We run fire brigades at industrial sites and need tracked firefighting robots: radio-controlled crawlers that drag charged hoses to a fire too dangerous for crews and aim a water monitor at it.
They carry no pump or tank. We need about 200 a year, and our own workshops repair them.

1. Water: 40 L/s, fed at 12 bar through two 80 mm hoses with claw couplings to GB 12514. The waterway must stand 16 bar. If one hose bursts, the other keeps feeding.
2. Jet: 55 m of throw, adjustable from solid jet to fog.
3. Aim: from level to at least 75 degrees up and 40 degrees to each side, either sweep within 20 s, and by hand if power fails.
4. Pull: both full hoses, 2.5 kN together, at 1 m/s on firm dry ground. It must stand against its own level jet without sliding or tipping.
5. Two hours on a charge, driving a quarter of the time.
6. Size: through a 900 mm doorway; at most 2.1 m long, 1.4 m high with aerials, and 450 kg. Debris 70 mm high passes under the hull.
7. IP65, -20 to 60 °C, and radiant heat while it works. Left standing in frost after use, it must not burst.
8. The operator, out of sight, sees ahead, behind and along the jet, and is warned of gas. A stop button on the machine halts it.
9. The monitor mates with a DN80 PN16 flange and the nozzle with a G 2 1/2 thread, like our spares.
10. Two people can change the battery without dismantling the monitor. A rope can drag the robot out from either end with 2.5 kN.
11. A middle-priced machine. The maker is a plate-work and machine shop without press tooling; only small, simple dies can be paid for.

**Design reasoning**

Sizes are in mm from the floor under the middle: x forward, y left, z up.

**What the water does to the vehicle**

1. *Load cases.* At 10 bar, 1 more than the nozzle needs, the jet leaves at 45 m/s, so 40 L/s pushes back with 40 x 45 = 1.8 kN. The hoses pull 2.5 kN. These two loads, not speed, size the machine.

2. *The drive sprockets stand on the ground run.* They sit at x -510. With 380 kg acting an estimated 475 ahead of them, the weight holds 380 x 9.81 x 0.475 = 1.8 kN m. A level jet at z 601 asks 1.8 x 0.601 = 1.1 kN m. Raised sprockets would leave the rear road wheel, at x -300, as the tipping edge. The weight would then hold only 1.0 kN m, and the robot would tip.

3. *The battery lies forward.* At x 360 its 28 kg gives 28 x 9.81 x 0.87 = 240 N m of that holding moment.

4. *The water main dips into the hull.* It runs forward under a raised spine at z 427, dives, and rises under the monitor flange at z 381. Turning straight up from the spine would put the flange at z 503 or higher and add at least 1.8 x 0.122 = 0.22 kN m of tipping. The price is a low point that could freeze, so an automatic valve drains it through the belly. Two more valves drain the inlet branches.

5. *Two inlets with check flaps.* If a hose bursts, its flap shuts and the other hose feeds on.

**Aiming without fighting the jet**

6. *A return loop puts the nozzle on the centre plane.* The recoil then passes through both the pan and the tilt axis. A plain side-mounted nozzle would sit at least 165 off centre and load the pan gear with 1800 x 0.165 = 297 N m.

7. *One swivel serves both axes.* A 56-tooth bronze wheel meets a single-start worm of 4 degrees lead, which locks itself. Spur gears would need a brake. The 5 N m, 60 rpm gearmotor gives 5 x 56 x 0.29 = 81 N m and 6.4 degrees a second. The tilting parts, an estimated 14 kg, ask 41 N m even if all of it hangs 0.3 m out. Knob and handwheel turn the worms by hand, with the gearmotors still keyed to them.

8. *Loose balls and a thin bearing carry the swivel.* At 16 bar, water pushes the spigot out with 6.2 kN, or 270 N axially on each of 23 balls. Near full elevation the recoil acts about 225 from the pan axis. Its 0.4 kN m becomes about 8 kN at each bearing row, 48 apart. Two O-rings with a weep hole between them keep a leak out of the gears.

9. *Ring-gap nozzle.* Two cones 6 apart leave 1050 mm2, which passes 40 L/s at 9 bar and leaves 3 bar for losses. Vanes straighten the flow. A sleeve with 25 of travel changes jet to fog.

**Pulling two hoses**

10. *Drives.* Each side has a 2 kW motor and a 35:1 reducer giving 210 N m. At the 133.7 pitch radius that is 1.57 kN, so 3.1 kN together at 1.2 m/s. The 8 N m spring brakes hold 2 x 8 x 35 / 0.1337 = 4.2 kN.

11. *Track tension bypasses the reducer.* The sprocket shaft runs in its own cartridge on two 6209 bearings. At the 460 N m peak the outer bearing sees 3.44 x 94.5 / 45 = 7.2 kN from the pull. The reducer key then carries 26 kN on 40 x 3, or 219 MPa.

12. *Eight sprung arms, with side plates.* The road wheels follow rubble on greased bronze bushes. Bolted side plates support the outer ends of the posts. Each idler draws back 45 so that an endless track can go on.

**A dry, cool hull**

13. *Welded tub, 6 mm sides and 5 mm skin.* The deck seals on foam with steel spacers, and fixings into the hull have sealing washers, O-rings or thread lock. The monitor's water joint stands above the deck, so a leak there stays outside. There is no fan.

14. *Its own water cools it.* Jets on the mast strike a deflector and fall over mast, deck and tracks. One jet wets the camera head, and two deck nozzles wet hatch and nose.

15. *Cables.* The monitor plugs into four deck sockets, and its cables hang in loops; 90 degrees of pan needs no slip ring. Wires wear braid where they cross cut edges. A 48 V, 60 Ah pack feeds fuse, isolator, contactor and drivers. The stop button opens the contactor's coil and the drivers' torque-off inputs.

**Making 200 a year**

- Hull, arms and mast: S355 and S235 plate, with a tail in 304 and a mast tube of box section, laser-cut, bent and welded. No tools to pay for; bends are straight.
- Pivot and roller posts, axles, cartridges, wheels and nozzle: turned. Most need two chuckings.
- Y inlet, elbows and loop in 304, and swivel housings in 420: investment cast. The curved water passages can't be bored. The Y, 338 wide, and the loop need cored wax dies, hardly the small, simple ones allowed: open until a foundry has priced them and the buyer agrees, or both are redrawn as weldments. Waterway walls are 4, and faces carry milling stock.
- Tyres and coupling guards: moulded in simple two-part moulds.
- Bought: tracks, gearmotors, battery, bearings, couplings, cameras, radios, gas detector and valves.

**Assembly and service**

1. Weld, leak-test and paint the tub.
2. Fit posts, gearmotors, cartridges and sprockets, then arms, idlers and rollers.
3. Lay on the tracks, tension them and bolt on the side plates.
4. Fit the tray and wire it.
5. Weld the water main in the open and test it at 18 bar before the spine covers it.
6. Wire the deck and mast on the bench and screw the deck down; add battery and hatch.
7. Build and test the monitor on the bench, set it on eight studs, then add the inlet.

The battery lifts out by two handles through the hatch, with the monitor panned right and the nozzle up. The monitor comes off with eight nuts and four plugs. Lifting the deck means removing the monitor first.

**Check against the brief**

- 40 L/s: the nozzle passes it at 9 bar; losses ahead of it to be tested. 16 bar in the waterway and one-hose feeding: to be tested.
- Throw of 55 m, jet to fog: to be tested; estimate 65 m.
- Aim: met under power, 0 to 85 degrees once the hoses are slack, and 45 each way, in about 14 s at most. By hand: to be tested, as knob and handwheel must also turn the gearmotors backwards through 100:1.
- Pull: the drives give 3.1 kN at 1.2 m/s with the pump turned down. That meets it only if the tracks' own rolling drag stays under the 0.6 kN left over, which has to be measured. The grip needed is 2.5 / 3.73 = 0.67 of the weight; to be tested.
- Standing against the jet: tipping met, 1.1 against 1.8 kN m. Sliding needs a grip of 0.48; to be tested on wet ground.
- Two hours: met by calculation in mild weather with a new pack; its maker's ageing figures must show how long it keeps the 90% used here, or it must be larger. 0.5 h x 4 kW / 0.85 = 2.4 kWh, and about 0.2 for the electronics, of 2.9. At -20 °C a cold battery gives less than the 2.6 / 2.9 = 90% needed, so the pack has a 150 W heater, fed by the charger, that holds it at 20 °C against a loss of about 0.33 m2 x 8 W/m2 K x 40 K = 106 W. Off the charger its 28 kg, at about 1 kJ/kg K, cool with a time constant of 28000 / (0.33 x 8) = 10600 s, or 2.9 h, and are still near 0 °C after two hours. Whether the pack gives its 90% on the way there is to be tested. A pack that has gone cold off the charger still misses the two hours. Warming itself would take 28 x 40 / 3600 = 0.3 kWh, all that is left over, and its heat losses on top, so it needs more capacity and a heater that it can feed itself, unless the buyer can keep every robot on charge until it is called out; I have to ask.
- Size: met. 801 wide, 1.84 m long with the nozzle level, 1.26 m high; lowest hull face at 84. Mass: met by estimate, 380 kg.
- IP65, radiant heat, frost: to be tested. Long driving at 60 °C with no water flowing is the hard case for the sealed hull: the drives' heat, 4 x (1 / 0.85 - 1) = 0.7 kW, must first be set against what the hull sheds and what pack and drivers stand.
- Stop: met. Views: cameras look forward, aft and along the nozzle, but the operator's video receiver and screen aren't in the model yet, and the picture's range is to be tested.
- Gas warning: met. The detector's warning goes by CAN to the two-way command radio, and the operator's panel sounds and shows it. With a radio that only receives, the detector could do no more than sound the alarm on the robot, unheard by an operator out of earshot. The radio's range between steel and concrete is to be tested.
- Flange and thread: met.
- Battery: met while the pack can still turn the monitor aside. With a flat pack that falls to the hand drive: to be tested. Rope: the 340 kg eyes at both ends take 2.5 kN in a straight pull. Without power the brakes lock the tracks, and ground with the 0.67 grip that towing needs holds the robot against 2.5 kN: missed. Both brakes need a hand release worked from outside the hull, and the drives must refuse to start while it is open, since the stop button couldn't hold the robot on a slope; the pull is then to be tested. Still to be worked out are the way from each brake's lever out through the sealed hull, a latch that holds it open, and the switch that tells the drivers.
- Price: not costed; bought parts, castings and shop hours must be priced before release.

Weak spots still open:

- A level jet and two taut hoses together ask 4.3 kN and 2.2 kN m, more than rated pull or weight can hold. From before either track runs forward until the robot has backed off and slackened the hoses, the controller must keep the nozzle at least 30 degrees up, where the two ask 1.8 x (0.601 x 0.87 - 0.825 x 0.5) + 2.5 x 0.427 = 1.3 kN m; how far back is to be tested, and the model has no such limit yet. That still leaves 1.8 x 0.87 + 2.5 = 4.1 kN against 3.1 kN of rated pull, so the manual has the crew turn the pump down while both hoses are towed. The handwheel escapes the limit: the manual has the crew pull the hoses slack before they lower the nozzle with it.
- The worm wheel's flanks are only slightly hollowed, so contact lines are 6.5 long at an estimated 390 MPa. Wear needs an endurance test; if it is too fast, the flanks must be hollowed further to wrap the worm.
- The springs bow as their seats tilt with the arms. Their fatigue stress when bowed must be worked out.
- The crotch of the Y casting needs X-raying on the first pieces.

The model that follows still lacks the brake release, the nozzle's 30 degree limit and the operator's video receiver and screen. I won't release it without them.

design.py (build123d, millimetres) builds the pieces and their assembly, and ends with product, the parts list, where each made piece names the folder of its shop programs. Its other words: bodies: what moves as one, the first standing still; joins: how the copies of a body hold; joints: a tree, each at 0 in the pose drawn; stops: copies that meet at the end of a range; couples: gears, screws, belts and cables; rolls: how it runs on the floor; springs: their two ends; order: each copy with the way it comes from, and how far; show: about six seconds of the product at work; along: threaded on before the wire is fixed; yearly: how many are made in a year; spec: the ratings, loads, sizes and flows of such a product; drives: what moves each axis; tools: tool points with their payload; harnesses: wires and cables with their ends, holds and runs, cut to length. Part 1 of 5:

FILE: design.py
"""Tracked firefighting robot: a welded hull on sprung rubber tracks, a worm-driven water monitor and a camera mast."""

import math
from functools import cache

from build123d import *


HEADING = Rot(0, 0, 90)
UP, DOWN, FRONT, REAR, LEFT, RIGHT = (0, 0, 1), (0, 0, -1), (1, 0, 0), (-1, 0, 0), (0, 1, 0), (0, -1, 0)
SIDES, SIDE_NAMES, SWIVEL_NAMES = (-1, 1), ("right", "left"), ("pan", "tilt")
PITCH = {3: 0.5, 4: 0.7, 5: 0.8, 6: 1, 8: 1.25, 10: 1.5, 12: 1.75, 16: 2}
CLEAR = {3: 3.4, 4: 4.5, 5: 5.5, 6: 6.6, 8: 9, 10: 11, 12: 13, 16: 18}
HEXAGON = {10: (16, 6.4, 8.4), 12: (18, 7.5, 10.8), 16: (24, 10, 14.8)}  # across flats, head, nut
SOCKET_HEAD = {3: (5.5, 2.5), 4: (7, 3), 5: (8.5, 4), 6: (10, 5), 8: (13, 6), 10: (16, 8)}  # head, key
FINE = 1.5  # pitch of glands, aerial studs and motor cans
SEALING_WASHER = {8: (8.7, 16, 1), 10: (10.7, 16, 1.5), 12: (12.7, 20, 1.5), 16: (16.7, 24, 1.5)}  # on screws and studs that pass into the hull: bore, outside, thickness
WASHER_T = {d: size[2] for d, size in SEALING_WASHER.items()}

# Hull
HULL_HALF, WALL, SKIN = 235, 6, 5
INSIDE_HALF = HULL_HALF - WALL
TAIL_X, REAR_X, FRONT_X, NOSE_X = -615, -540, 500, 605
BAY_Z, BELLY_Z, SHELF_Z, WALL_TOP = 84, 150, 280, 362
FLOOR_Z = BELLY_Z + SKIN
RIM_T, RIM_W, GASKET_T, GASKET_GAP, DECK_T = 10, 30, 3, 2, 6
RIM_Z = WALL_TOP + RIM_T
DECK_Z = RIM_Z + GASKET_GAP + DECK_T
SEAM_X, FLOOR_SEAM_X = 222, 470
SKIN_R, TAIL_R = 8, 15  # inner bend radii
TAIL_PATH = [(REAR_X + SKIN, SHELF_Z), (TAIL_X, SHELF_Z), (TAIL_X, BAY_Z + 35), (-580, BAY_Z), (REAR_X, BAY_Z)]
BELLY_PATH = [(REAR_X, BAY_Z), (-430, BAY_Z), (-364, BELLY_Z), (FLOOR_SEAM_X, BELLY_Z)]
NOSE_PATH = [(FLOOR_SEAM_X, BELLY_Z), (530, BELLY_Z), (NOSE_X, 220), (NOSE_X, 325), (FRONT_X + 2, RIM_Z - 1)]  # its end and the rim form the V of a seam weld
BULKHEAD_X = (-90, SEAM_X)
RAIL_D, RAIL_Y, RAIL_Z, RAIL_X = 8, 214, 300, -400  # harness rails
SCREW_LINE = HULL_HALF - RIM_W / 2
DECK_SCREWS = [(REAR_X + 15 + 122 * k, s * SCREW_LINE) for k in range(7) for s in SIDES] + [(REAR_X + 15, s * 100) for s in SIDES] + [(SEAM_X - 15, s * 80) for s in SIDES]
HATCH_SCREWS = [(x, s * y) for x in (SEAM_X + 15, FRONT_X - 15) for y in (55, SCREW_LINE) for s in SIDES] + [((SEAM_X + FRONT_X) / 2, s * SCREW_LINE) for s in SIDES]
COVERS, COVER_SIZE, COVER_OPENING, COVER_T, COVER_GAP = [(-255, s * 143) for s in SIDES], (234, 130), (200, 96), 4, 1.6  # over contactor, control fuse and bus bars
COVER_SCREWS = [(x, s * 57) for x in (-108, -36, 36, 108) for s in SIDES]

# Fittings in the tail (y, z), on its shelf (x, y) and in the nose (y, z)
TAIL_EYES, ISOLATOR, CHARGER, STOP_BUTTON = [(-60, 200), (60, 200)], (0, 200), (-125, 215), (-190, 228)
ALARM = (-570, -175)
VENT = (150, 325)  # in the rear wall
NOSE_EYES, LAMPS, NOSE_CAMERA, SONAR = [(-85, 272), (85, 272)], [(-165, 272), (165, 272)], (0, 288), (0, 248)
CAMERA_THREAD, LAMP_THREAD, SONAR_THREAD, CHARGER_THREAD, BUTTON_THREAD, PANEL_PLAY = 36, 36, 18, 30, 22, 0.3

# Spine and waterway
SPINE_HALF, SPINE_T, SPINE_Z, SPINE_REAR, SPINE_FRONT = 70, 4, 480, -603, -125
SPINE_PATH = [(SPINE_HALF, DECK_Z), (SPINE_HALF, SPINE_Z), (-SPINE_HALF, SPINE_Z), (-SPINE_HALF, DECK_Z)]
SPINE_FOOT = SPINE_FRONT + SPINE_Z - 2 * SPINE_T - DECK_Z  # its front falls at 45 degrees
PILLAR_PATH = [(REAR_X, SPINE_HALF), (-595, SPINE_HALF), (-595, -SPINE_HALF), (REAR_X, -SPINE_HALF)]
PAN_X = 90
PIPE_D, PIPE_WALL, PIPE_BEND, PIPE_Z, PORT = 88.9, 4, 76.2, 427, 78  # DN80 pipe and short-radius weld bends
DN80_D, DN80_T, DN80_PCD, DN80_FACE = 200, 20, 160, 132  # EN 1092 DN80 PN16
PEDESTAL_Z, PAD_T = DECK_Z + 1, 32
BEND_TOP = DECK_Z - DECK_T - PAD_T
BEND_RUN, BEND_RISE = PIPE_BEND * math.sin(math.pi / 4), PIPE_BEND * (1 - math.cos(math.pi / 4))
PIPE_LOW = (PAN_X - PIPE_BEND, 0, BEND_TOP - PIPE_BEND)
PIPE_DROP = PIPE_Z - PIPE_LOW[2] - 2 * BEND_RISE
PIPE_END = PIPE_LOW[0] - 2 * BEND_RUN - PIPE_DROP
DRAIN_X, DRAIN_D, DRAIN_BORE, DRAIN_TOP, DRAIN_LOW = PIPE_LOW[0] + 18, 20, 11.8, 226, 142  # from the bottom of the dip out through the belly
GROMMET_D, GUARD_D, GUARD_WALL, GUARD_H, BRANCH_D = 28, 60, 4, 30, 26
INLET_W, INLET_H, INLET_T, INLET_BOLTS = 140, 106, 12, (76, 110)
Y_NECK, Y_DROOP, Y_HALF, Y_BRANCH, Y_D, Y_BORE = 65, 12, 100, 240, 106, 98
COUPLING_FLANGE, COUPLING_PCD, COUPLING_D, COUPLING_L, FLAP_HINGE = 138, 122, 104, 156, (41, 0, -5)
RING_CORD, THIN_CORD = 3, 1.5
RING_GROOVE = {RING_CORD: (4, 2.3), THIN_CORD: (2, 1.2)}  # width and depth of an O-ring's face groove
RING_SUNK, THIN_SUNK = [depth / 2 for _, depth in RING_GROOVE.values()]
PORT_RING, SWIVEL_RING, COUPLING_RING, CARTRIDGE_RING, SLEEVE_RING, WATER_RING, GREASE_RING = 85, 73, 103, 135, 75, 65, 69  # O-ring bores
CAN_RING, CAP_RING, WAY_RING = 55.5, 32.5, 17  # those of thin cord
SPRINKLER_ANGLE, SPRINKLER_RISE = 22.5, 11

# Running gear; places are (x, z)
TRACK_Y, TRACK_W, TRACK_LINKS = 325, 150, 49  # 60 pitch
CORD, CARCASS, TREAD, HORN = 8, 18, 15, 18  # from the track's inner face
SPROCKET_TEETH, SPROCKET_ROOT, SPROCKET_TIP, SPROCKET_T = 14, 125.7, 146, 15
SPROCKET = (-510, TREAD + CARCASS + SPROCKET_ROOT)
WHEEL_R, WHEEL_W, TYRE_T, TYRE_W = 80, 96, 10, 24
WHEEL_Z = TREAD + CARCASS + WHEEL_R
STATIONS = [(-300, -1), (-70, -1), (160, -1), (470, 1)]  # wheel's x; the arm trails (-1) or leads (1)
IDLER, IDLER_R, ROLLER_R = (590, 267), 60, 52
HUMP, SECOND_ROLLER_X = (-175, 320), 265
TRACK_PATH = [(SPROCKET, SPROCKET_ROOT), ((STATIONS[-1][0], WHEEL_Z), WHEEL_R), (IDLER, IDLER_R), (HUMP, ROLLER_R)]
TRACK_NORMALS = [math.atan2(b[1] - a[1], b[0] - a[0]) - math.acos((ra - rb) / math.dist(a, b)) for (a, ra), (b, rb) in zip(TRACK_PATH, TRACK_PATH[1:] + TRACK_PATH[:1])]
ROLLERS = [HUMP, (SECOND_ROLLER_X, HUMP[1] - (SECOND_ROLLER_X - HUMP[0]) / math.tan(TRACK_NORMALS[-2]))]
PLATE_Y, PLATE_T = 388, 4
POST_L = PLATE_Y - HULL_HALF
ARM_REACH, ARM_DROP, ARM_T, ARM_Y, ARM_RANGE = 105, 72, 12, 256, (-6, 14)
PIVOT_Z = WHEEL_Z + ARM_DROP
PIVOTS = [(x - way * ARM_REACH, PIVOT_Z) for x, way in STATIONS]
PIVOT_D, COLLAR_D, COLLAR_T, BOSS_D = 25, 40, 6, 42
BUSH_D, BUSH_L, BUSH_FLANGE, BUSH_T, BUSH_PRESS = 32, 25, 39, 3.5, 0.05
BOSS_L = POST_L - COLLAR_T - 2 * BUSH_T - 0.6
BOSS_Y = HULL_HALF + COLLAR_T + BUSH_T + 0.3
STOP_D, STOP_RISE = 22, 42
SPRING_REACH, SPRING_D, SPRING_L, SEAT_T, LUG_T = 80, 38, 112, 8, 10
END_WIRE, MIDDLE_WIRE = 7, 6
AXLE_D, SHOULDER_D, SPACER_L = 20, 28, 50
WHEEL_BEARING, DRIVE_BEARING, WORM_BEARING = (20, 28.6, 47, 14), (45, 58, 85, 19), (17, 22.8, 35, 10)  # 6204, 6209, 6003: bore, split, outside, width
BEARING_PRESS, WHEEL_PRESS = 0.02, 0.035  # N7 seats; P7 in the aluminium wheels, which lose 0.022 at 60 C and take sealed bearings with C4 play
BEARING_REACH = SPACER_L / 2 + WHEEL_BEARING[3]
WHEEL_WASHER = (17, 28, 2.5)  # ISO 7092 M16: it carries the nut past the corner of the bearing's inner ring
TENSION_POST, TENSION_BAR, IDLER_TRAVEL, GUIDE_T = (395, IDLER[1]), (40, 30), (-45, 10), 12  # drawn back, the idler frees 65 of track; its horns need 40
SPANNER_GAP, SPANNER_LOW = 30, 235  # notches in the side plate at both tension nuts
FORK_BACK, FORK_HALF, FORK_T, FORK_H = 86, 62, 10, 58
FORK_PATH = [(10, FORK_HALF), (-FORK_BACK, FORK_HALF), (-FORK_BACK, -FORK_HALF), (10, -FORK_HALF)]
PLATE_BOLTS = [*PIVOTS, *ROLLERS, TENSION_POST, IDLER]

# Track drive; lengths along its shaft are distances from the vehicle's middle
SEAT_Y, SEAT_D, REDUCER_HALF, MOTOR_Z = 217, 136, 60, 222
MOTOR_RISE = MOTOR_Z - SPROCKET[1]
CARTRIDGE_PILOT, CARTRIDGE_FLANGE, CARTRIDGE_T, CARTRIDGE_PCD, CARTRIDGE_END = 96, 148, 12, 120, 295
DRIVE_BEARING_Y = (221, 266)
SEAL_Y, SEAL_D, HUB_Y, HUB_END = 287, 55, 297, 353
SHAFT_IN, SHAFT_OUT, KEY_L, KEY_H, KEY_SUNK, KEYWAY = 35, 40, 50, 8, 5, 3.3
KEYS = [(10, SHAFT_IN, 180), (12, SHAFT_OUT, 324.5)]  # DIN 6885: width, shaft, middle
HUB_D, HUB_FLANGE, HUB_PCD = 70, 116, 94
SPROCKET_TURN = math.degrees(TRACK_NORMALS[-1])  # a tooth stands in the track's first hole

# Swivel, the same for pan and tilt: z along the flow, 0 at the worm wheel's middle, the worm along y at -x
MODULE, WHEEL_TEETH, WHEEL_FACE, WORM_OFFSET, LEAD, BACKLASH = 2, 56, 16, 70, 6.3, 0.2
HELIX = math.degrees(math.acos(math.pi * MODULE / LEAD))
WHEEL_PITCH_R = WHEEL_TEETH * LEAD / math.tau
WORM_R, WORM_HALF, WORM_SHOULDER = WORM_OFFSET - WHEEL_PITCH_R, 16, 30
WORM_BEARING_END = WORM_SHOULDER + WORM_BEARING[3]
HOLLOW = 0.14  # of the wheel's flanks, cut by a hob of the worm's size
DRUM_D, DRUM_LOW, DRUM_TOP, NECK_D, NECK_LOW = 135, -30, 30, 120, -60
CHAMBER_D, CHAMBER_LOW = 120, -16
BARREL_D, BARREL_HALF, BARREL_PCD, ADAPTER_PCD, ADAPTER_PILOT = 60, 56, 48, 49, 43
SPIGOT_D, SPIGOT_PLAY, WATER_D, SPIGOT_FLANGE, SPIGOT_TOP, SPIGOT_PILOT = 78, 0.4, 60, 106, 31, 68
RACE_Z, BALL_D, BALLS = -25, 10, 23
TOP_BEARING, TOP_BEARING_Z = (100, 112, 125, 13), 17
GREASE_BORE, WATER_BORE, GREASE_SEAL_Z, WATER_SEAL_Z = 74, 70, -39.5, -52  # the bore steps down, so each O-ring touches only its own lead-in
GREASE_STEP, WEEP_Z, LEAD_IN, WEEP_D = -31, -44, 5, 3
RACE_R, RACE_SHIFT = BALL_D / 2 + 0.1, 0.085  # each groove is that much shallower than its radius: the balls bear at 30 degrees
CAP_SEAL_Z, CAP_LEAD_IN = -5, 37
DOWEL_D, DOWEL_L, DOWEL_R, DOWEL_ANGLE, OVERRUN = 10, 30, 73.5, 22.5, 2  # the end stop; the elbow's two screws meet it that far past the range
WHEEL_BORE, KNOB_FLUTES = SPIGOT_D - SPIGOT_PLAY + 0.08, (8, 25, 12)
ROTOR_PCD, STATOR_PCD, STATOR_SEAT = 91, 104, CHAMBER_LOW - 6.5
WORM_END, CAP_T, KNOB_Y, KNOB_L, HANDWHEEL_D, HANDWHEEL_HOLE = -53, 7, 68, 22, 100, 25
CAN_D, CAN_THREAD, PAN_CAN_L, TILT_CAN_L, ADAPTER_L, ADAPTER_LIP, LID_T = 62, 58, 205, 136, 13, 3, 6
MOTOR_FACE, MOTOR_L, MOTOR_PCD, MOTOR_D, MOTOR_PILOT, MOTOR_SEAL = 5, 120, 35, 42, 25, (8, 14, 4)
MOTOR_SHAFT_D, MOTOR_SHAFT_L, WORM_BORE_L, RUN_OUT_Y, RUN_OUT_D = MOTOR_SEAL[0], 25, 20, -36, 4  # the shaft slides in the worm, whose own bearings take the thrust
WORM_KEY, WORM_KEY_REACH, WORM_KEY_SUNK, WORM_KEYWAY, KEY_PLAY = (2, 2, 14), 16, 1.2, 1, 0.04  # DIN 6885, sliding fit D10; it lies beyond the seal's lip

# Monitor
TUBE_D, TUBE_WALL, FLANGE_T, LOOP_FLANGE_T = 84, 4, 16, 12
PEDESTAL_H, STUD_TOP = 26, 18  # the flange's nuts come off their studs under the worm barrel, which is 36 above it
PAN_Z = PEDESTAL_Z + PEDESTAL_H - NECK_LOW
TILT_REACH, TILT_Z = 225, 601
BEND_R, RISER_RUN = 70, 90
RISER_H = TILT_Z - PAN_Z - SPIGOT_TOP
OUTLET_R, OUTLET_RUN = 58, 86
OUTLET_H = OUTLET_R + FLANGE_T
LOOP_FACE = OUTLET_H + SPIGOT_TOP - NECK_LOW
BOSS_RISE, GAUGE_Y, CLIP_RUN, CLIP_REACH = 52, -125, 72, 12.5
TILT_CLOCK = 4 * 360 / WHEEL_TEETH  # the nozzle stands four wheel teeth off upright
ELEVATION = 90 - TILT_CLOCK
PAN_RANGE, TILT_RANGE, STROKE = (-45, 45), (-ELEVATION, 85 - ELEVATION), 25  # the controller ends pan and tilt by their encoders, short of the stops
PAN_CLOCK = -90

# Nozzle: z along the jet from the tilt axis, x to its upper side, y to its right
G_2_5, G_1_4 = (75.18, 2.309), (13.16, 1.337)  # ISO 228 pipe threads: diameter, pitch
BODY_REAR, BODY_COLLAR, BODY_FRONT, BODY_D, SLIDE_D = 122, 184, 402, 104, 80
LOCK_Z, SPIDER_Z, SPIDER_T, SPIDER_D = 127, 148.5, 8, 67
STEM_D, STEM_TOP, VANE_Z, VANE_L, VANE_T = 14, 380.5, 250, 120, 2
MOUTH, BAFFLE_D, BAFFLE_TOP = 7, 66, 414  # two 90 degree cones, 6 apart: 1050 mm2 pass 40 L/s at 9 bar
BAND_Z, SLEEVE_Z, TIP_Z, TIP_D = 296, 316, 440, 134
SLEEVE_SEALS = (332, 388)
CARRIER_T, ROD_Y, NOZZLE_GLAND_X = 8, 76, 64
CARRIER_TOP = BODY_COLLAR + CARRIER_T
ACTUATOR_SCREWS = [(x, y) for x in (-20, 20) for y in (68, 120)]
BRACKET_T, BRACKET_R, BRACKET_W, BRACKET_X = 6, 10, 44, 78
BRACKET_PATH = [(BRACKET_X - BRACKET_T, 375), (BRACKET_X - BRACKET_T, CARRIER_TOP), (112, CARRIER_TOP)]
BRACKET_SCREWS, SIGHT_SCREWS = [(100, -11), (100, 11)], (320, 360)

# Mast
MAST_X, MAST_DEEP, MAST_WIDE, MAST_WALL, MAST_TOP = -315, 60, 100, 3, 930
FOOT_T, FOOT_SIZE, FOOT_BOLTS, MAST_CAP_T, SADDLE_T = 8, 124, 100, 6, 20
HEAD_Z = MAST_TOP + MAST_CAP_T + SADDLE_T
HEAD_REAR, HEAD_L, HEAD_W, HEAD_H, HEAD_PLATE, HEAD_FLOOR, HEAD_GASKET = -315, 200, 120, 96, 6, 8, 0.8
SHELL_X = HEAD_REAR + HEAD_PLATE + HEAD_GASKET
SHELL_L = HEAD_L - 2 * (HEAD_PLATE + HEAD_GASKET)
HEAD_PORTS = [(s * 51, z) for s in SIDES for z in (9, 69)]
HEAD_SCREWS = [(x, s * 34) for x in (-265, -222) for s in SIDES]
HEAD_WAYS, WAY_D = [(-296, s * 33) for s in SIDES], 16
FRONT_CAMERAS, REAR_CAMERA, RING_T = [(-24, 40), (24, 40)], (0, 58), 4
SPRAY_X, SPRAY_D, SPRAY_LOW, SPRAY_TOP = -236, 20, 482, 880
JET_Z, DEFLECTOR_Z, SPRINKLER_NECK = 31, 35.5, 14  # above the pipe's end
GAS_X = -162
VIDEO_AERIAL, COMMAND_AERIAL = AERIALS = [(-390, s * 145) for s in SIDES]
DECK_SOCKETS, SOCKET_H, PLUG_L = [(-85, -185), (-30, 105), (-55, -100), (-35, -135)], 12, 40  # M12 (IEC 61076-2-101) for pan, tilt, sleeve and nozzle camera

# Electrics on the tray: middle (x, y), size, spacing of the fixing holes
TRAY_BOSS, BUFFER_H, TRAY_T = 20, 20, 5
TRAY_Z = FLOOR_Z + TRAY_BOSS + BUFFER_H + TRAY_T
TRAY_FEET = [(-330, -70), (-330, 70), (-45, -72), (-45, 72), (186, -78), (186, 72)]
DRIVERS, DRIVER_SIZE, DRIVER_HOLES = [(-55, -148), (-55, 148)], (150, 95, 45), (138, 70)
CONVERTER, CONVERTER_SIZE, CONVERTER_HOLES = (165, -146), (70, 100, 32), (0, 88)
VIDEO, VIDEO_SIZE, VIDEO_HOLES = (75, -140), (90, 116, 30), (0, 104)
RADIO, RADIO_SIZE, RADIO_HOLES = (-465, 0), (55, 110, 26), (0, 98)
FUSE, FUSE_SIZE, FUSE_HOLES = (172, -4), (36, 116, 24), (0, 104)
AUX_FUSE, AUX_SIZE, AUX_HOLES = (-322, 22), (22, 70, 20), (0, 58)
CONTACTOR, CONTACTOR_SIZE, CONTACTOR_HOLES = (-385, 0), (56, 84, 58), (0, 72)
PRECHARGE, PRECHARGE_SIZE, PRECHARGE_HOLES = (-215, -16), (40, 70, 22), (0, 58)
BUS_BARS, BUS_SIZE, BUS_HOLES, BUS_STUDS = [(-270, 0), (-170, 0)], (28, 170, 24), (0, 158), (-60, -20, 20, 60)
TRAY_UNITS = [*[(place, DRIVER_HOLES) for place in DRIVERS], (CONVERTER, CONVERTER_HOLES), (VIDEO, VIDEO_HOLES), (RADIO, RADIO_HOLES), (FUSE, FUSE_HOLES), (AUX_FUSE, AUX_HOLES),
              (CONTACTOR, CONTACTOR_HOLES), (PRECHARGE, PRECHARGE_HOLES), *[(place, BUS_HOLES) for place in BUS_BARS]]
FUSE_STUD, AUX_STUD, CONTACTOR_STUD, ISOLATOR_STUD = 30, 13, 16, 18  # studs and sockets are placed from their units' middles
BATTERY_STUDS = {"+": (8, -84, 20), "-": (8, -84, 70), "charge +": (5, -84, -120), "charge -": (5, -84, -145)}
DRIVER_STUDS = {"U": (6, -45, -25), "V": (6, -45, 0), "W": (6, -45, 25), "-": (6, -5, 0), "+": (6, 25, 0)}
DRIVER_SOCKETS = {"bus": ("Micro-Fit 2x2", 50, 22), "feedback": ("Micro-Fit 2x4", 50, -5)}
CONVERTER_SOCKETS = {"in": ("Mini-Fit 2x1", -15, -10), "out": ("Mini-Fit 2x1", -15, 22)}
RADIO_SOCKETS = {"aerial": ("SMA", -14, 34), "bus": ("Micro-Fit 2x2", 12, 34)}
VIDEO_SOCKETS = {"right": ("M8 4", -32, -26), "left": ("M8 4", -32, 0), "rear": ("M8 4", -10, -13), "aerial": ("SMA", -32, 26), "nozzle": ("M8 4", 5, 26), "nose": ("M8 4", 30, -26),
                 "supply": ("Micro-Fit 2x1", 30, 26)}
SOCKET_MOUTHS = {"Micro-Fit 2x1": (7.3, 4.3, 6), "Micro-Fit 2x2": (7.3, 7.3, 6), "Micro-Fit 2x4": (13.3, 7.3, 6), "Mini-Fit 2x1": (10, 5.8, 9), "M8 4": (8.4, 7), "SMA": (8.4, 4)}
TIES_ALONG, TIES_ACROSS = [(x, s * 30) for x in (-100, 80) for s in SIDES], [(135, -70), (135, 62)]  # pairs of holes in the tray
MOUNT_H = 4.5
TIE_MOUNTS = {  # glued on: the piece, the place, the way off its face, the cable's way
    **{f"{side} {name}": (f"Hull side-{k + 1}", (x, s * INSIDE_HALF, z), (0, -s, 0), (1, 0, rise))
       for k, (s, side) in enumerate(zip(SIDES, SIDE_NAMES)) for name, x, z, rise in (("motor", -140, 258, 0.4), ("wall", 300, 250, 0), ("bow", 435, 222, -0.4))},
    **{f"{side} shelf": ("Tail-1", (-585, y, SHELF_Z - SKIN), DOWN, RIGHT) for side, y in zip(SIDE_NAMES, (-95, 0))},
    **{f"{side} floor": ("Nose-1", (505, s * 70, FLOOR_Z), UP, RIGHT) for s, side in zip(SIDES, SIDE_NAMES)},
    **{f"{side} deck": ("Deck-1", (-130, s * 78, DECK_Z - DECK_T), DOWN, (1, s * 0.25, 0)) for s, side in zip(SIDES, SIDE_NAMES)},
    "aerial deck": ("Deck-1", (-325, -74, DECK_Z - DECK_T), DOWN, FRONT),
    "middle deck": ("Deck-1", (-30, 0, DECK_Z - DECK_T), DOWN, LEFT),
    **{f"{side} head": ("Head shell-1", (-250, s * 55, HEAD_Z + 46), (0, -s, 0), FRONT) for s, side in zip(SIDES, SIDE_NAMES)},
}
UNIT_SCREWS = sorted({(x + i * dx / 2, y + j * dy / 2) for (x, y), (dx, dy) in TRAY_UNITS for i in SIDES for j in SIDES})
BOARD, BOARD_SIZE, BOARD_T, STANDOFF_H = (113, 141), (160, 110), 1.6, 10
BOARD_HOLES = [(x, y) for x in (-75, 0, 75) for y in (-50, 50)]
BOARD_PLUGS = {  # place on the board, and the nets from pin 1 on
    "J1": (60, -42, "VIN GND"), "J2": (-40, -42, "PAN_A PAN_A PAN_B PAN_B SENSOR_3V3 GND PAN_CLK PAN_DATA"), "J3": (-16, -42, "TILT_A TILT_A TILT_B TILT_B SENSOR_3V3 GND TILT_CLK TILT_DATA"),
    "J4": (16, -42, "SLEEVE_A SLEEVE_B SENSOR_3V3 GND POT"), "J5": (-48, 42, "CANH CANL GND ENABLE"), "J6": (-63, 42, "CANH CANL GND ENABLE"), "J7": (-31, 42, "+24V GND CANH CANL"),
    "J8": (-62, -42, "+24V GND CANH CANL"), "J9": (38, -42, "+24V GND"), "J10": (-10, 42, "+24V STOP_OK +24V ENABLE STOP_OK COIL STOP_OK PRECHARGE"), "J11": (12, 42, "+24V ALARM"),
    "J12": (56, 42, "+24V LAMPS +24V LAMPS +24V GND SONAR"),
}
BLANK_WAYS = {"J7": 1}  # a fifth way keeps the radio's 24 V plug and the drivers' plugs from being swapped
BATTERY_X, BATTERY_SIZE, MAT_T, CRADLE_T = 360, (196, 340, 188), 6, 12
HANDLE_Y, HANDLE_L = 85, 120
BATTERY_Z = FLOOR_Z + MAT_T - 2  # the straps squeeze the sponge mat by a third
STRAP_T, STRAP_W, STRAP_X, STRAP_BOLT = 3, 30, (-55, 55), 192
STRAP_PATH = [(s * y, z) for s in SIDES for y, z in [(203, FLOOR_Z + CRADLE_T), (BATTERY_SIZE[1] / 2 + 1, FLOOR_Z + CRADLE_T), (BATTERY_SIZE[1] / 2 + 1, BATTERY_Z + BATTERY_SIZE[2])][::-s]]

ON_BASE = (Align.CENTER, Align.CENTER, Align.MIN)
CUT = Mode.SUBTRACT


# ---------------------------------------------------------------- Sketches and features

def outline(corners, blend=fillet):
    """A face through the corners; a third number is the radius there."""
    with BuildSketch() as sketch:
        Polygon(*[corner[:2] for corner in corners], align=None)
        for x, y, size in (corner for corner in corners if len(corner) > 2):
            blend(sketch.vertices().sort_by_distance((x, y, 0))[0], size)
    return sketch.sketch


def both_sides(corners):
    """Corners on +x, followed by their mirror images."""
    return corners + [(-x, *rest) for x, *rest in reversed(corners)]


def lathe(corners, mode=Mode.ADD):
    """Revolves a half section (radius, z) about z; a third number is the chamfer there."""
    revolve(Plane.XZ * outline(corners, chamfer), Axis.Z, mode=mode)


def rod(d, low, high, mode=Mode.ADD):
    with Locations((0, 0, low)):
        Cylinder(d / 2, high - low, align=ON_BASE, mode=mode)


def hole(d, depth):
    """A drilled hole down from each location, with the drill's point."""
    add(Solid.revolve((Plane.XZ * outline([(0, 0), (d / 2, 0), (d / 2, -depth), (0, -depth - 0.3 * d)])).face(), 360, Axis.Z), mode=CUT)


def tapped(d, depth):
    """A blind thread down from each location, drilled three pitches deeper."""
    hole(round(d - PITCH[d] + 0.01, 1), depth + 3 * PITCH[d])
    rod(d, -depth, 0, CUT)


def ring_groove(bore, cord=RING_CORD):
    """A face groove down from each location, for an O-ring of that bore."""
    width, depth = RING_GROOVE[cord]
    section = [((bore + cord + s * width) / 2, z) for s in SIDES for z in (0, -depth)[::s]]
    add(Solid.revolve((Plane.XZ * outline(section)).face(), 360, Axis.Z), mode=CUT)


def piston_grooves(r, levels, bore, cord=RING_CORD):
    """Corners of O-ring grooves in a half section that rises at that radius."""
    half = RING_GROOVE[cord][0] / 2
    return [corner for z in sorted(levels) for corner in ((r, z - half), (bore / 2, z - half), (bore / 2, z + half), (r, z + half))]


def circles(d, places):
    with Locations(*places):
        Circle(d / 2, mode=CUT)


def folded(path, t, r):
    """Section of a bent sheet. The path follows one face and the metal lies to its left."""
    points = [Vector(p) for p in path]
    normals = [(b - a).normalized().rotate(Axis.Z, 90) for a, b in zip(points, points[1:])]
    near, far = [path[0]], [tuple(points[0] + normals[0] * t)[:2]]
    for point, before, after in zip(points[1:], normals, normals[1:]):
        turns_left = before.cross(after).Z > 0
        across = point + (before + after) * (t / (1 + before.dot(after)))
        near.append((point.X, point.Y, r + t * turns_left))
        far.append((across.X, across.Y, r + t * (not turns_left)))
    return outline(near + [path[-1], tuple(points[-1] + normals[-1] * t)[:2]] + far[::-1])


def swept(d, corners, radius):
    """A round bar along the corners, bent to the radius."""
    with BuildPart() as bar:
        with BuildLine() as way:
            FilletPolyline(*corners, radius=radius)
        with BuildSketch(Plane(corners[0], z_dir=Vector(corners[1]) - Vector(corners[0]))):
            with Locations(Rot(0, 0, 40)):
                Circle(d / 2)
        sweep(path=way.wire())
    return bar.part


def at(origin, z=(0, 0, 1), x=None):
    """A place with its z and x axes."""
    return Plane(origin, x_dir=x or ((0, 1, 0) if abs(z[0]) == 1 else (1, 0, 0)), z_dir=z).location


def round_of(pcd, count, start=0, z=0):
    return [Rot(0, 0, start + 360 * k / count) * Pos(pcd / 2, 0, z) for k in range(count)]


FLIP = Rot(180, 0, 0)


# ---------------------------------------------------------------- Hull

def make_hull_side():
    corners = [(REAR_X, WALL_TOP), (REAR_X, SHELF_Z), *[(*p, TAIL_R + SKIN) for p in TAIL_PATH[1:-1]], (*BELLY_PATH[1], SKIN_R + SKIN), (*BELLY_PATH[2], SKIN_R),
               *[(*p, SKIN_R + SKIN) for p in NOSE_PATH[1:-1]], (FRONT_X, RIM_Z), (FRONT_X, WALL_TOP)]
    with BuildPart() as side:
        with BuildSketch():
            add(outline(corners))
            circles(CARTRIDGE_PILOT + 0.4, [SPROCKET])
            with Locations(SPROCKET):
                circles(CLEAR[10], round_of(CARTRIDGE_PCD, 6))
            circles(16.3, PIVOTS + ROLLERS)
            circles(STOP_D + 0.2, [(x, z + STOP_RISE) for x, z in PIVOTS])
            circles(CLEAR[10], [TENSION_POST])
        extrude(amount=WALL)
    return side.part


def make_belly():
    with BuildPart() as belly:
        extrude(folded(BELLY_PATH, SKIN, SKIN_R), INSIDE_HALF, both=True)
        with Locations(at((DRAIN_X, BELLY_Z, 0), (0, 1, 0))):
            rod(GROMMET_D, 0, SKIN, CUT)
    return belly.part


def make_drain_guard():
    """Welded under the belly, round the drain valve.."""
    with BuildPart() as guard:
        rod(GUARD_D, -GUARD_H, 0)
        rod(GUARD_D - 2 * GUARD_WALL, -GUARD_H, 0, CUT)
    return guard.part


def make_nose():
    with BuildPart() as nose:
        extrude(folded(NOSE_PATH, SKIN, SKIN_R), INSIDE_HALF, both=True)
        for d, places in ((LAMP_THREAD, LAMPS), (CAMERA_THREAD, [NOSE_CAMERA]), (SONAR_THREAD, [SONAR]), (12, NOSE_EYES)):
            with Locations(*[at((NOSE_X, z, -y), (1, 0, 0)) for y, z in places]):
                rod(d + PANEL_PLAY, -SKIN, 0, CUT)
    return nose.part


def make_tail():
    with BuildPart() as tail:
        extrude(folded(TAIL_PATH, SKIN, TAIL_R), INSIDE_HALF, both=True)
        for d, places in ((BUTTON_THREAD, [STOP_BUTTON, ISOLATOR]), (CHARGER_THREAD, [CHARGER]), (12, TAIL_EYES)):
            with Locations(*[at((TAIL_X, z, -y), (-1, 0, 0)) for y, z in places]):
                rod(d + PANEL_PLAY, -SKIN, 0, CUT)
        with Locations(at((ALARM[0], SHELF_Z, -ALARM[1]), (0, 1, 0))):
            rod(16, -SKIN, 0, CUT)  # M16 x 1.5 for the alarm
    return tail.part


def make_rear_wall():
    with BuildPart() as wall:
        Box(2 * INSIDE_HALF, WALL_TOP - SHELF_Z, SKIN, align=(Align.CENTER, Align.MIN, Align.MIN))
        with Locations((VENT[0], VENT[1] - SHELF_Z)):
            rod(12, 0, SKIN, CUT)  # M12 x 1.5
    return wall.part


def make_inlet_pillar():
    """Stands on the tail and carries the overhang of the spine."""
    with BuildPart() as pillar:
        extrude(folded(PILLAR_PATH, SPINE_T, SPINE_T), RIM_Z - SHELF_Z, dir=(0, 0, 1))
    return pillar.part


def make_bulkhead():
    with BuildPart() as bulkhead:
        with BuildSketch():
            add(outline(both_sides([(INSIDE_HALF, FLOOR_Z, 12), (INSIDE_HALF, WALL_TOP), (204, WALL_TOP), (204, FLOOR_Z + 30, 8)])))
            circles(RAIL_D + 0.3, [(s * RAIL_Y, RAIL_Z) for s in SIDES])
        extrude(amount=SKIN)
    return bulkhead.part


def make_harness_rail():
    with BuildPart() as rail:
        rod(RAIL_D, 0, SEAM_X + 8 - RAIL_X)
    return rail.part


def rim_openings():
    for rear, front in ((REAR_X + RIM_W, SEAM_X - 28), (SEAM_X + 28, FRONT_X - RIM_W)):
        with Locations(((rear + front) / 2, 0)):
            RectangleRounded(front - rear, 2 * (HULL_HALF - RIM_W), 8, mode=CUT)


def deck_outline(front):
    """The deck's plan, with the tongue that lies under the spine."""
    half = [(front, HULL_HALF, 2), (REAR_X, HULL_HALF, 2), (REAR_X, SPINE_HALF, 3), (SPINE_REAR, SPINE_HALF)]
    return outline(half + [(x, -y, *r) for x, y, *r in reversed(half)])


def make_rim():
    with BuildPart() as rim:
        with BuildSketch():
            with Locations(((REAR_X + FRONT_X) / 2, 0)):
                Rectangle(FRONT_X - REAR_X, 2 * HULL_HALF)
            rim_openings()
            circles(8, DECK_SCREWS + HATCH_SCREWS)
        extrude(amount=RIM_T)
    return rim.part


def make_deck_gasket():  # closed-cell sponge, drawn at its free thickness
    with BuildPart() as gasket:
        with BuildSketch():
            add(deck_outline(FRONT_X))
            rim_openings()
            circles(16, DECK_SCREWS + HATCH_SCREWS)  # round the steel spacers that the screws clamp
        extrude(amount=GASKET_T)
    return gasket.part


def make_deck():
    with BuildPart() as deck:
        with BuildSketch():
            add(deck_outline(SEAM_X - 1))
            with Locations((-205, 0)):
                RectangleRounded(314, 124, 10, mode=CUT)  # pipe and cables dive here, under the spine
            circles(DN80_FACE + 0.6, [(PAN_X, 0)])
            with Locations((PAN_X, 0)):
                circles(CLEAR[16], round_of(DN80_PCD, 8))
            circles(9.5, DECK_SCREWS)
            circles(16, DECK_SOCKETS + AERIALS)
            with Locations(*COVERS):
                RectangleRounded(*COVER_OPENING, 12, mode=CUT)
                circles(5, COVER_SCREWS)
        extrude(amount=DECK_T)
    return deck.part


def make_service_cover():
    with BuildPart() as cover:
        with BuildSketch():
            RectangleRounded(*COVER_SIZE, 8)
            circles(CLEAR[5], COVER_SCREWS)
        extrude(amount=COVER_T)
    return cover.part


def make_cover_gasket():  # drawn at its free thickness
    with BuildPart() as gasket:
        with BuildSketch():
            RectangleRounded(*COVER_SIZE, 8)
            RectangleRounded(*COVER_OPENING, 12, mode=CUT)
            circles(CLEAR[5], COVER_SCREWS)
        extrude(amount=2)
    return gasket.part


def sprinkler_lines():
    """z runs from the pan axis out to each deck sprinkler, x points up."""
    return [Pos(PAN_X, 0, DECK_Z + SPRINKLER_RISE) * Rot(0, 0, s * SPRINKLER_ANGLE) * at((0, 0, 0), (1, 0, 0), (0, 0, 1)) for s in SIDES]


def make_hatch():
    with BuildPart() as hatch:
        with BuildSketch():
            with Locations(((SEAM_X + 1 + FRONT_X) / 2, 0)):
                RectangleRounded(FRONT_X - SEAM_X - 1, 2 * HULL_HALF, 2)
            circles(9.5, HATCH_SCREWS)
        extrude(amount=DECK_T)
    return hatch.part


def make_spine():
    """z runs along the vehicle."""
    slope = [(SPINE_FRONT, SPINE_Z + 1), (SPINE_FRONT, SPINE_Z - 2 * SPINE_T), (SPINE_FOOT - 2, DECK_Z + 2), (SPINE_FOOT, DECK_Z + 2), (SPINE_FOOT, SPINE_Z + 1)]
    with BuildPart() as spine:
        extrude(Pos(0, 0, SPINE_REAR) * folded(SPINE_PATH, SPINE_T, SPINE_T), SPINE_FOOT - 2 - SPINE_REAR, dir=(0, 0, 1))
        extrude(Plane.ZY * outline(slope), SPINE_HALF, both=True, mode=CUT)
        with BuildSketch(Plane.ZX.offset(SPINE_Z)):
            with Locations((MAST_X, 0)), GridLocations(FOOT_BOLTS, FOOT_BOLTS, 2, 2):
                Circle(CLEAR[8] / 2)
            with Locations((MAST_X, 0)):
                RectangleRounded(44, 92, 8)
            with Locations((SPRAY_X, 0)):
                Circle(14.2)
            with Locations((GAS_X, 0)):
                Circle(8)
        extrude(amount=-SPINE_T, mode=CUT)
    return spine.part


def make_spine_front():
    length = (SPINE_Z - SPINE_T - DECK_Z) * math.sqrt(2) - SPINE_T
    half = SPINE_HALF - SPINE_T - 0.2
    with BuildPart() as front:
        extrude(outline(both_sides([(half, 0, 7), (half, length)])), SPINE_T, dir=(0, 0, 1))
    return front.part


def make_mast_boss():
    """Welded under the spine."""
    with BuildPart() as boss:
        rod(20, -24, 0)
        tapped(8, 15)
    return boss.part


def make_tray_boss():
    with BuildPart() as boss:
        rod(20, 0, TRAY_BOSS)
        rod(6, 0, TRAY_BOSS, CUT)
    return boss.part


def make_tray():
    half = [(205, 200, 8), (-135, 200, 8), (-135, 90, 8), (-495, 90, 8)]
    with BuildPart() as tray:
        with BuildSketch():
            add(outline(half + [(x, -y, r) for x, y, r in reversed(half)]))
            circles(7, TRAY_FEET)
            circles(DRAIN_D + 16, [(DRAIN_X, 0)])
            circles(4, UNIT_SCREWS)
            circles(6, [(x, y + s * 7) for x, y in TIES_ALONG for s in SIDES] + [(x + s * 7, y) for x, y in TIES_ACROSS for s in SIDES])
            with Locations(BOARD):
                circles(3, BOARD_HOLES)
        extrude(amount=TRAY_T)
    return tray.part


def make_control_board():
    with BuildPart() as board:
        with BuildSketch():
            Rectangle(*BOARD_SIZE)
            circles(3.2, BOARD_HOLES)
        extrude(amount=BOARD_T)
    return board.part


def make_battery_cradle():
    with BuildPart() as cradle:
        with BuildSketch():
            RectangleRounded(BATTERY_SIZE[0] + 23, 410, 10)
            RectangleRounded(BATTERY_SIZE[0] + 1, BATTERY_SIZE[1] + 1, 1, mode=CUT)
            circles(8, [(x, s * STRAP_BOLT) for x in STRAP_X for s in SIDES])
        extrude(amount=CRADLE_T)
    return cradle.part


def make_battery_mat():
    with BuildPart() as mat:
        with BuildSketch():
            RectangleRounded(BATTERY_SIZE[0] - 10, BATTERY_SIZE[1] - 16, 6)
            with GridLocations(0, 100, 1, 3):
                RectangleRounded(136, 70, 6, mode=CUT)
        extrude(amount=MAT_T)
    return mat.part


def make_battery_strap():
    with BuildPart() as strap:
        extrude(folded(STRAP_PATH, STRAP_T, STRAP_T), STRAP_W / 2, both=True)
        with Locations(*[at((s * STRAP_BOLT, FLOOR_Z + CRADLE_T, 0), (0, 1, 0)) for s in SIDES]):
            rod(10, 0, STRAP_T, CUT)
    return strap.part


# ---------------------------------------------------------------- Waterway

def make_main_pipe():
    with BuildPart() as pipe:
        rod(PIPE_D, SPINE_REAR, PIPE_END)
        rod(PIPE_D - 2 * PIPE_WALL, SPINE_REAR, PIPE_END, CUT)
        with Locations(at((0, 0, SPRAY_X), (0, 1, 0))):
            rod(BRANCH_D, 0, PIPE_D, CUT)
    return pipe.part


def make_down_pipe():
    with BuildPart() as pipe:
        with BuildSketch():
            Circle(PIPE_D / 2)
            Circle(PIPE_D / 2 - PIPE_WALL, mode=CUT)
        extrude(amount=PIPE_DROP * math.sqrt(2))
    return pipe.part


def make_drain_pipe():
    """Welded into the bottom of the dip."""
    with BuildPart() as pipe:
        lathe([(G_1_4[0] / 2, DRAIN_LOW), (DRAIN_D / 2, DRAIN_LOW, 1.5), (DRAIN_D / 2, DRAIN_TOP, 0.5), (DRAIN_BORE / 2, DRAIN_TOP),
               (DRAIN_BORE / 2, DRAIN_LOW + 13), (G_1_4[0] / 2, DRAIN_LOW + 13)])  # G1/4
    return pipe.part


def make_pipe_flange():
    """DN80 PN16 pad with blind threads. Its raised face stands through the deck, so the water joint lies outside the hull."""
    top, seat = PEDESTAL_Z - DECK_Z + DECK_T, PORT_RING / 2 + RING_CORD
    with BuildPart() as flange:
        lathe([(PORT / 2, -PAD_T), (DN80_D / 2, -PAD_T, 3), (DN80_D / 2, 0, 1), (DN80_FACE / 2, 0), (DN80_FACE / 2, top, 0.5), (seat, top), (seat, top - 2 * RING_SUNK), (PORT / 2, top - 2 * RING_SUNK)])
        with Locations(*round_of(DN80_PCD, 8)):
            hole(14, 25)
            rod(16, -21.5, 0, CUT)
    return flange.part


def make_inlet_flange():
    with BuildPart() as flange:
        with BuildSketch():
            RectangleRounded(INLET_H, INLET_W, 8)
            Circle(PORT / 2, mode=CUT)
            with GridLocations(*INLET_BOLTS, 2, 2):
                Circle(5, mode=CUT)
        extrude(amount=INLET_T)
    return flange.part


Y_FORK = Pos(0, 0, Y_NECK) * Rot(0, -Y_DROOP, 0)
Y_FACES = [Y_FORK * Pos(0, s * Y_HALF, Y_BRANCH) for s in SIDES]
Y_DRAINS = [face * at((-62, 0, -30), (-1, 0, 0)) for face in Y_FACES]  # under each check flap


def y_shape(neck, chamber, past):
    """A neck and two branches that meet in a ball; each turns back in line and widens round its check flap."""
    with BuildPart() as valve:
        lathe([(0, -74), (neck / 2 - 3, -74), (chamber / 2, -55), (chamber / 2, past), (0, past)])
    with BuildPart(mode=Mode.PRIVATE) as shape:
        rod(neck, -past, Y_NECK)
        with Locations(at((0, 0, Y_NECK), (1, 0, 0), (0, 0, -1))):
            Sphere(neck / 2 + 3)
        for s, face in zip(SIDES, Y_FACES):
            add(Y_FORK * swept(neck - 2, [(0, 0, 0), (0, s * Y_HALF, 130), (0, s * Y_HALF, Y_BRANCH - 50)], 90))
            add(face * valve.part)
    return shape.part


def y_inlet_outside(stock=0):
    with BuildPart() as outside:
        add(y_shape(PORT + 8, Y_D, 0))
        with BuildSketch(Plane.XY.offset(-stock)):
            RectangleRounded(INLET_H, INLET_W, 12)
        extrude(amount=INLET_T + stock)
        for face in Y_FACES:
            revolve(face * (Plane.XZ * outline([(0, stock), (COUPLING_FLANGE / 2, stock), (COUPLING_FLANGE / 2, -10), (Y_D / 2 + 3, -10), (Y_D / 2 - 2, -15), (0, -15)])), face.z_axis)
        with Locations(*Y_DRAINS):
            rod(24, -12, 0)
    return outside.part


def y_inlet_core(past=2):
    return y_shape(PORT, Y_BORE, past)


def make_y_inlet():
    with BuildPart() as inlet:
        add(y_inlet_outside())
        add(y_inlet_core(), mode=CUT)
        with GridLocations(*INLET_BOLTS, 2, 2):
            rod(CLEAR[10], 0, INLET_T, CUT)
        with Locations(FLIP):
            ring_groove(PORT_RING)
        with Locations(*Y_FACES):
            ring_groove(COUPLING_RING)
            with Locations(*round_of(COUPLING_PCD, 6)):
                rod(6, -10, 0, CUT)
        with Locations(*Y_DRAINS):
            rod(G_1_4[0], -16, 0, CUT)  # G1/4
    return inlet.part


def make_coupling_guard():
    with BuildPart() as guard:
        revolve(Plane.XZ * outline([(COUPLING_D / 2 - 1.1, -9), (64, -9, 7), (64, 9, 7), (COUPLING_D / 2 - 1.1, 9)]), Axis.Z)
    return guard.part


def make_branch_socket():
    """Set through the main pipe's crown and welded all round before the spine goes on; feeds the spray pipe."""
    seat = SPRAY_LOW - PIPE_Z - PIPE_D / 2
    with BuildPart() as socket:
        lathe([(4, -5), (BRANCH_D / 2 - 0.1, -5, 0.5), (BRANCH_D / 2 - 0.1, 0), (14, 0), (14, seat + 14, 1), (SPRAY_D / 2, seat + 14), (SPRAY_D / 2, seat - 3), (9.25, seat - 3), (9.25, seat - 7), (4, seat - 7)])
    return socket.part


def make_spray_pipe():
    """Both threads are set in pipe sealant."""
    with BuildPart() as pipe:
        rod(SPRAY_D, 0, SPRAY_TOP - SPRAY_LOW)
        rod(SPRAY_D - 6, 0, SPRAY_TOP - SPRAY_LOW, CUT)
    return pipe.part


HEAD_JET = at((10.5, 0, 16.5), (1, 0, 1), (0, 1, 0))
CURTAIN_JETS = [place * at((0, 0, 0), (1, 0, 0)) for place in round_of(SPRINKLER_NECK, 4, 45, JET_Z)]


def make_head_sprinkler():
    """Four jets strike the deflector and one wets the camera head's floor; its pin steadies the spray pipe in the mast cap."""
    neck, top = SPRINKLER_NECK / 2, MAST_TOP - SPRAY_TOP + 5
    with BuildPart() as sprinkler:
        lathe([(0, JET_Z + 2), (3, JET_Z + 2), (3, 12), (9.25, 12), (9.25, 3), (SPRAY_D / 2, 3), (SPRAY_D / 2, -14), (13, -14, 1), (13, 19, 5), (neck, 19), (neck, DEFLECTOR_Z),
               (5, DEFLECTOR_Z), (5, top, 1), (0, top)])
        with Locations(*CURTAIN_JETS):
            rod(2, -neck + 1, 1, CUT)
        with Locations(HEAD_JET):
            rod(1.5, -8, 1, CUT)
    return sprinkler.part


def make_spray_deflector():
    """Its cone spreads the jets into a curtain that falls at 45 degrees on mast, deck and both tracks.."""
    with BuildPart() as deflector:
        lathe([(5.1, 0), (7.5, 0), (15.5, -8), (16.5, -8), (16.5, 6, 4), (5.1, 6)])
    return deflector.part


# ---------------------------------------------------------------- Track drive

def make_drive_seat():
    with BuildPart() as seat:
        with BuildSketch():
            Circle(SEAT_D / 2 + 6)
            Rectangle(SEAT_D + 12, SEAT_D - 8, mode=Mode.INTERSECT)
            Circle(CARTRIDGE_PILOT / 2 + 0.3, mode=CUT)
            circles(CLEAR[10], round_of(CARTRIDGE_PCD, 6))
        extrude(amount=INSIDE_HALF - SEAT_Y)
    return seat.part

def make_cartridge():
    bore, flange_top = (DRIVE_BEARING[2] - BEARING_PRESS) / 2, HULL_HALF + CARTRIDGE_T
    inner, outer = DRIVE_BEARING_Y[0] + DRIVE_BEARING[3], DRIVE_BEARING_Y[1]
    with BuildPart() as cartridge:
        lathe([(bore, SEAT_Y + 1, 0.5), (CARTRIDGE_PILOT / 2, SEAT_Y + 1, 1), (CARTRIDGE_PILOT / 2, HULL_HALF), (CARTRIDGE_FLANGE / 2, HULL_HALF, 0.5), (CARTRIDGE_FLANGE / 2, flange_top, 1),
               (50, flange_top), (50, CARTRIDGE_END, 1), (bore, CARTRIDGE_END, 1), (bore, outer), (38, outer), (38, inner), (bore, inner)])
        with Locations(*round_of(CARTRIDGE_PCD, 6)):
            rod(CLEAR[10], HULL_HALF, flange_top, CUT)
        with Locations(Pos(0, 0, HULL_HALF) * FLIP):
            ring_groove(CARTRIDGE_RING)
    return cartridge.part


def make_drive_shaft():
    journal, clip, shoulder, end = DRIVE_BEARING[0] / 2 + 0.005, DRIVE_BEARING_Y[0] - 0.2, DRIVE_BEARING_Y[1] + DRIVE_BEARING[3], HUB_END - 1
    with BuildPart() as shaft:
        lathe([(0, 150), (SHAFT_IN / 2 - 0.02, 150, 1), (SHAFT_IN / 2 - 0.02, 213), (journal, 213, 1), (journal, clip - 1.85), (21.25, clip - 1.85), (21.25, clip), (journal, clip),
               (journal, shoulder), (SEAL_D / 2, shoulder, 1), (SEAL_D / 2, HUB_Y, 1), (SHAFT_OUT / 2 - 0.025, HUB_Y), (SHAFT_OUT / 2 - 0.025, end, 1), (0, end)])
        for width, d, middle in KEYS:
            with BuildSketch(Plane((d / 2 - KEY_SUNK, 0, middle), (0, 0, 1), (1, 0, 0))):
                SlotOverall(KEY_L, width)
            extrude(amount=KEY_SUNK, mode=CUT)
        with Locations((0, 0, end)):
            tapped(12, 26)
    return shaft.part


def make_sprocket_hub():
    seat = TRACK_Y - SPROCKET_T / 2
    with BuildPart() as hub:
        lathe([(SHAFT_OUT / 2, HUB_Y, 1), (40, HUB_Y, 1), (40, seat - 12), (HUB_FLANGE / 2, seat - 12, 1), (HUB_FLANGE / 2, seat, 0.5), (HUB_D / 2, seat), (HUB_D / 2, HUB_END, 2), (SHAFT_OUT / 2, HUB_END, 1)])
        with Locations((0, 0, HUB_Y)):
            Box(SHAFT_OUT / 2 + KEYWAY, KEYS[1][0], HUB_END - HUB_Y, align=(Align.MIN, Align.CENTER, Align.MIN), mode=CUT)
        with Locations(*round_of(HUB_PCD, 6, 30)):
            rod(10, HUB_Y, seat, CUT)
    return hub.part


def make_sprocket():
    foot, flank = SPROCKET_TIP - 27, SPROCKET_TIP - 15
    tooth = outline([(foot, -15), (flank, -15, 20), (SPROCKET_TIP, -7, 4), (SPROCKET_TIP, 7, 4), (flank, 15, 20), (foot, 15)])
    with BuildPart() as sprocket:
        with BuildSketch():
            Circle(SPROCKET_ROOT)
            with PolarLocations(0, SPROCKET_TEETH):
                add(tooth)
            Circle(HUB_D / 2 + 0.2, mode=CUT)
            circles(CLEAR[10], round_of(HUB_PCD, 6, 30))
            circles(40, round_of(176, 6))
        extrude(amount=SPROCKET_T)
        fillet(sprocket.edges().filter_by(Axis.Z).filter_by(lambda e: abs(math.hypot(e.center().X, e.center().Y) - SPROCKET_ROOT) < 0.01), 1)
    return sprocket.part


def make_hub_cap():
    with BuildPart() as cap:
        with BuildSketch():
            Circle(30)
            Circle(CLEAR[12] / 2, mode=CUT)
        extrude(amount=6)
    return cap.part


# ---------------------------------------------------------------- Running gear

STUD = [(0, -28), (8, -28, 1.5), (8, -5), (6.5, -5), (6.5, -1), (8, -1), (8, 0), (COLLAR_D / 2, 0, 0.5), (COLLAR_D / 2, COLLAR_T, 0.5)]  # M16 through the hull side


def make_pivot_post():
    with BuildPart() as post:
        lathe(STUD + [(PIVOT_D / 2 - 0.025, COLLAR_T), (PIVOT_D / 2 - 0.025, POST_L, 1), (0, POST_L)])
        with Locations((0, 0, POST_L)):
            tapped(10, 22)
    return post.part


def wheel_journal():
    """From the shoulder of a fixed axle out to the side plate."""
    shoulder = TRACK_Y - BEARING_REACH - HULL_HALF
    return [(SHOULDER_D / 2, shoulder, 0.5), (AXLE_D / 2 - 0.005, shoulder), (AXLE_D / 2 - 0.005, POST_L - 0.5, 1), (0, POST_L - 0.5)]


def make_roller_post():
    with BuildPart() as post:
        lathe(STUD + [(SHOULDER_D / 2, COLLAR_T)] + wheel_journal())
        with Locations((0, 0, POST_L - 0.5)):
            tapped(10, 22)
    return post.part


def make_idler_axle():
    with BuildPart() as axle:
        lathe([(0, 0), (SHOULDER_D / 2, 0, 1)] + wheel_journal())
        with Locations((0, 0, POST_L - 0.5)):
            tapped(10, 22)
    return axle.part


def make_swing_arm():
    """Two branches: one carries the wheel and the spring seat, the other has the slot round the stop pin.."""
    with BuildPart() as arm:
        with BuildSketch():
            add(outline([(-32, -22, 25), (88, -96, 20), (128, -96, 20), (128, -55, 20), (102, -SEAT_T, 3), (54, -SEAT_T, 6), (32, 62, 15), (-26, 62, 15)]))
            Circle(BOSS_D / 2 + 0.15, mode=CUT)
            circles(AXLE_D + 0.3, [(ARM_REACH, -ARM_DROP)])
            SlotArc(Edge.make_circle(STOP_RISE, start_angle=90.4 - ARM_RANGE[1], end_angle=89.6 - ARM_RANGE[0]), STOP_D + 0.8, mode=CUT)
        extrude(amount=ARM_T)
    return arm.part
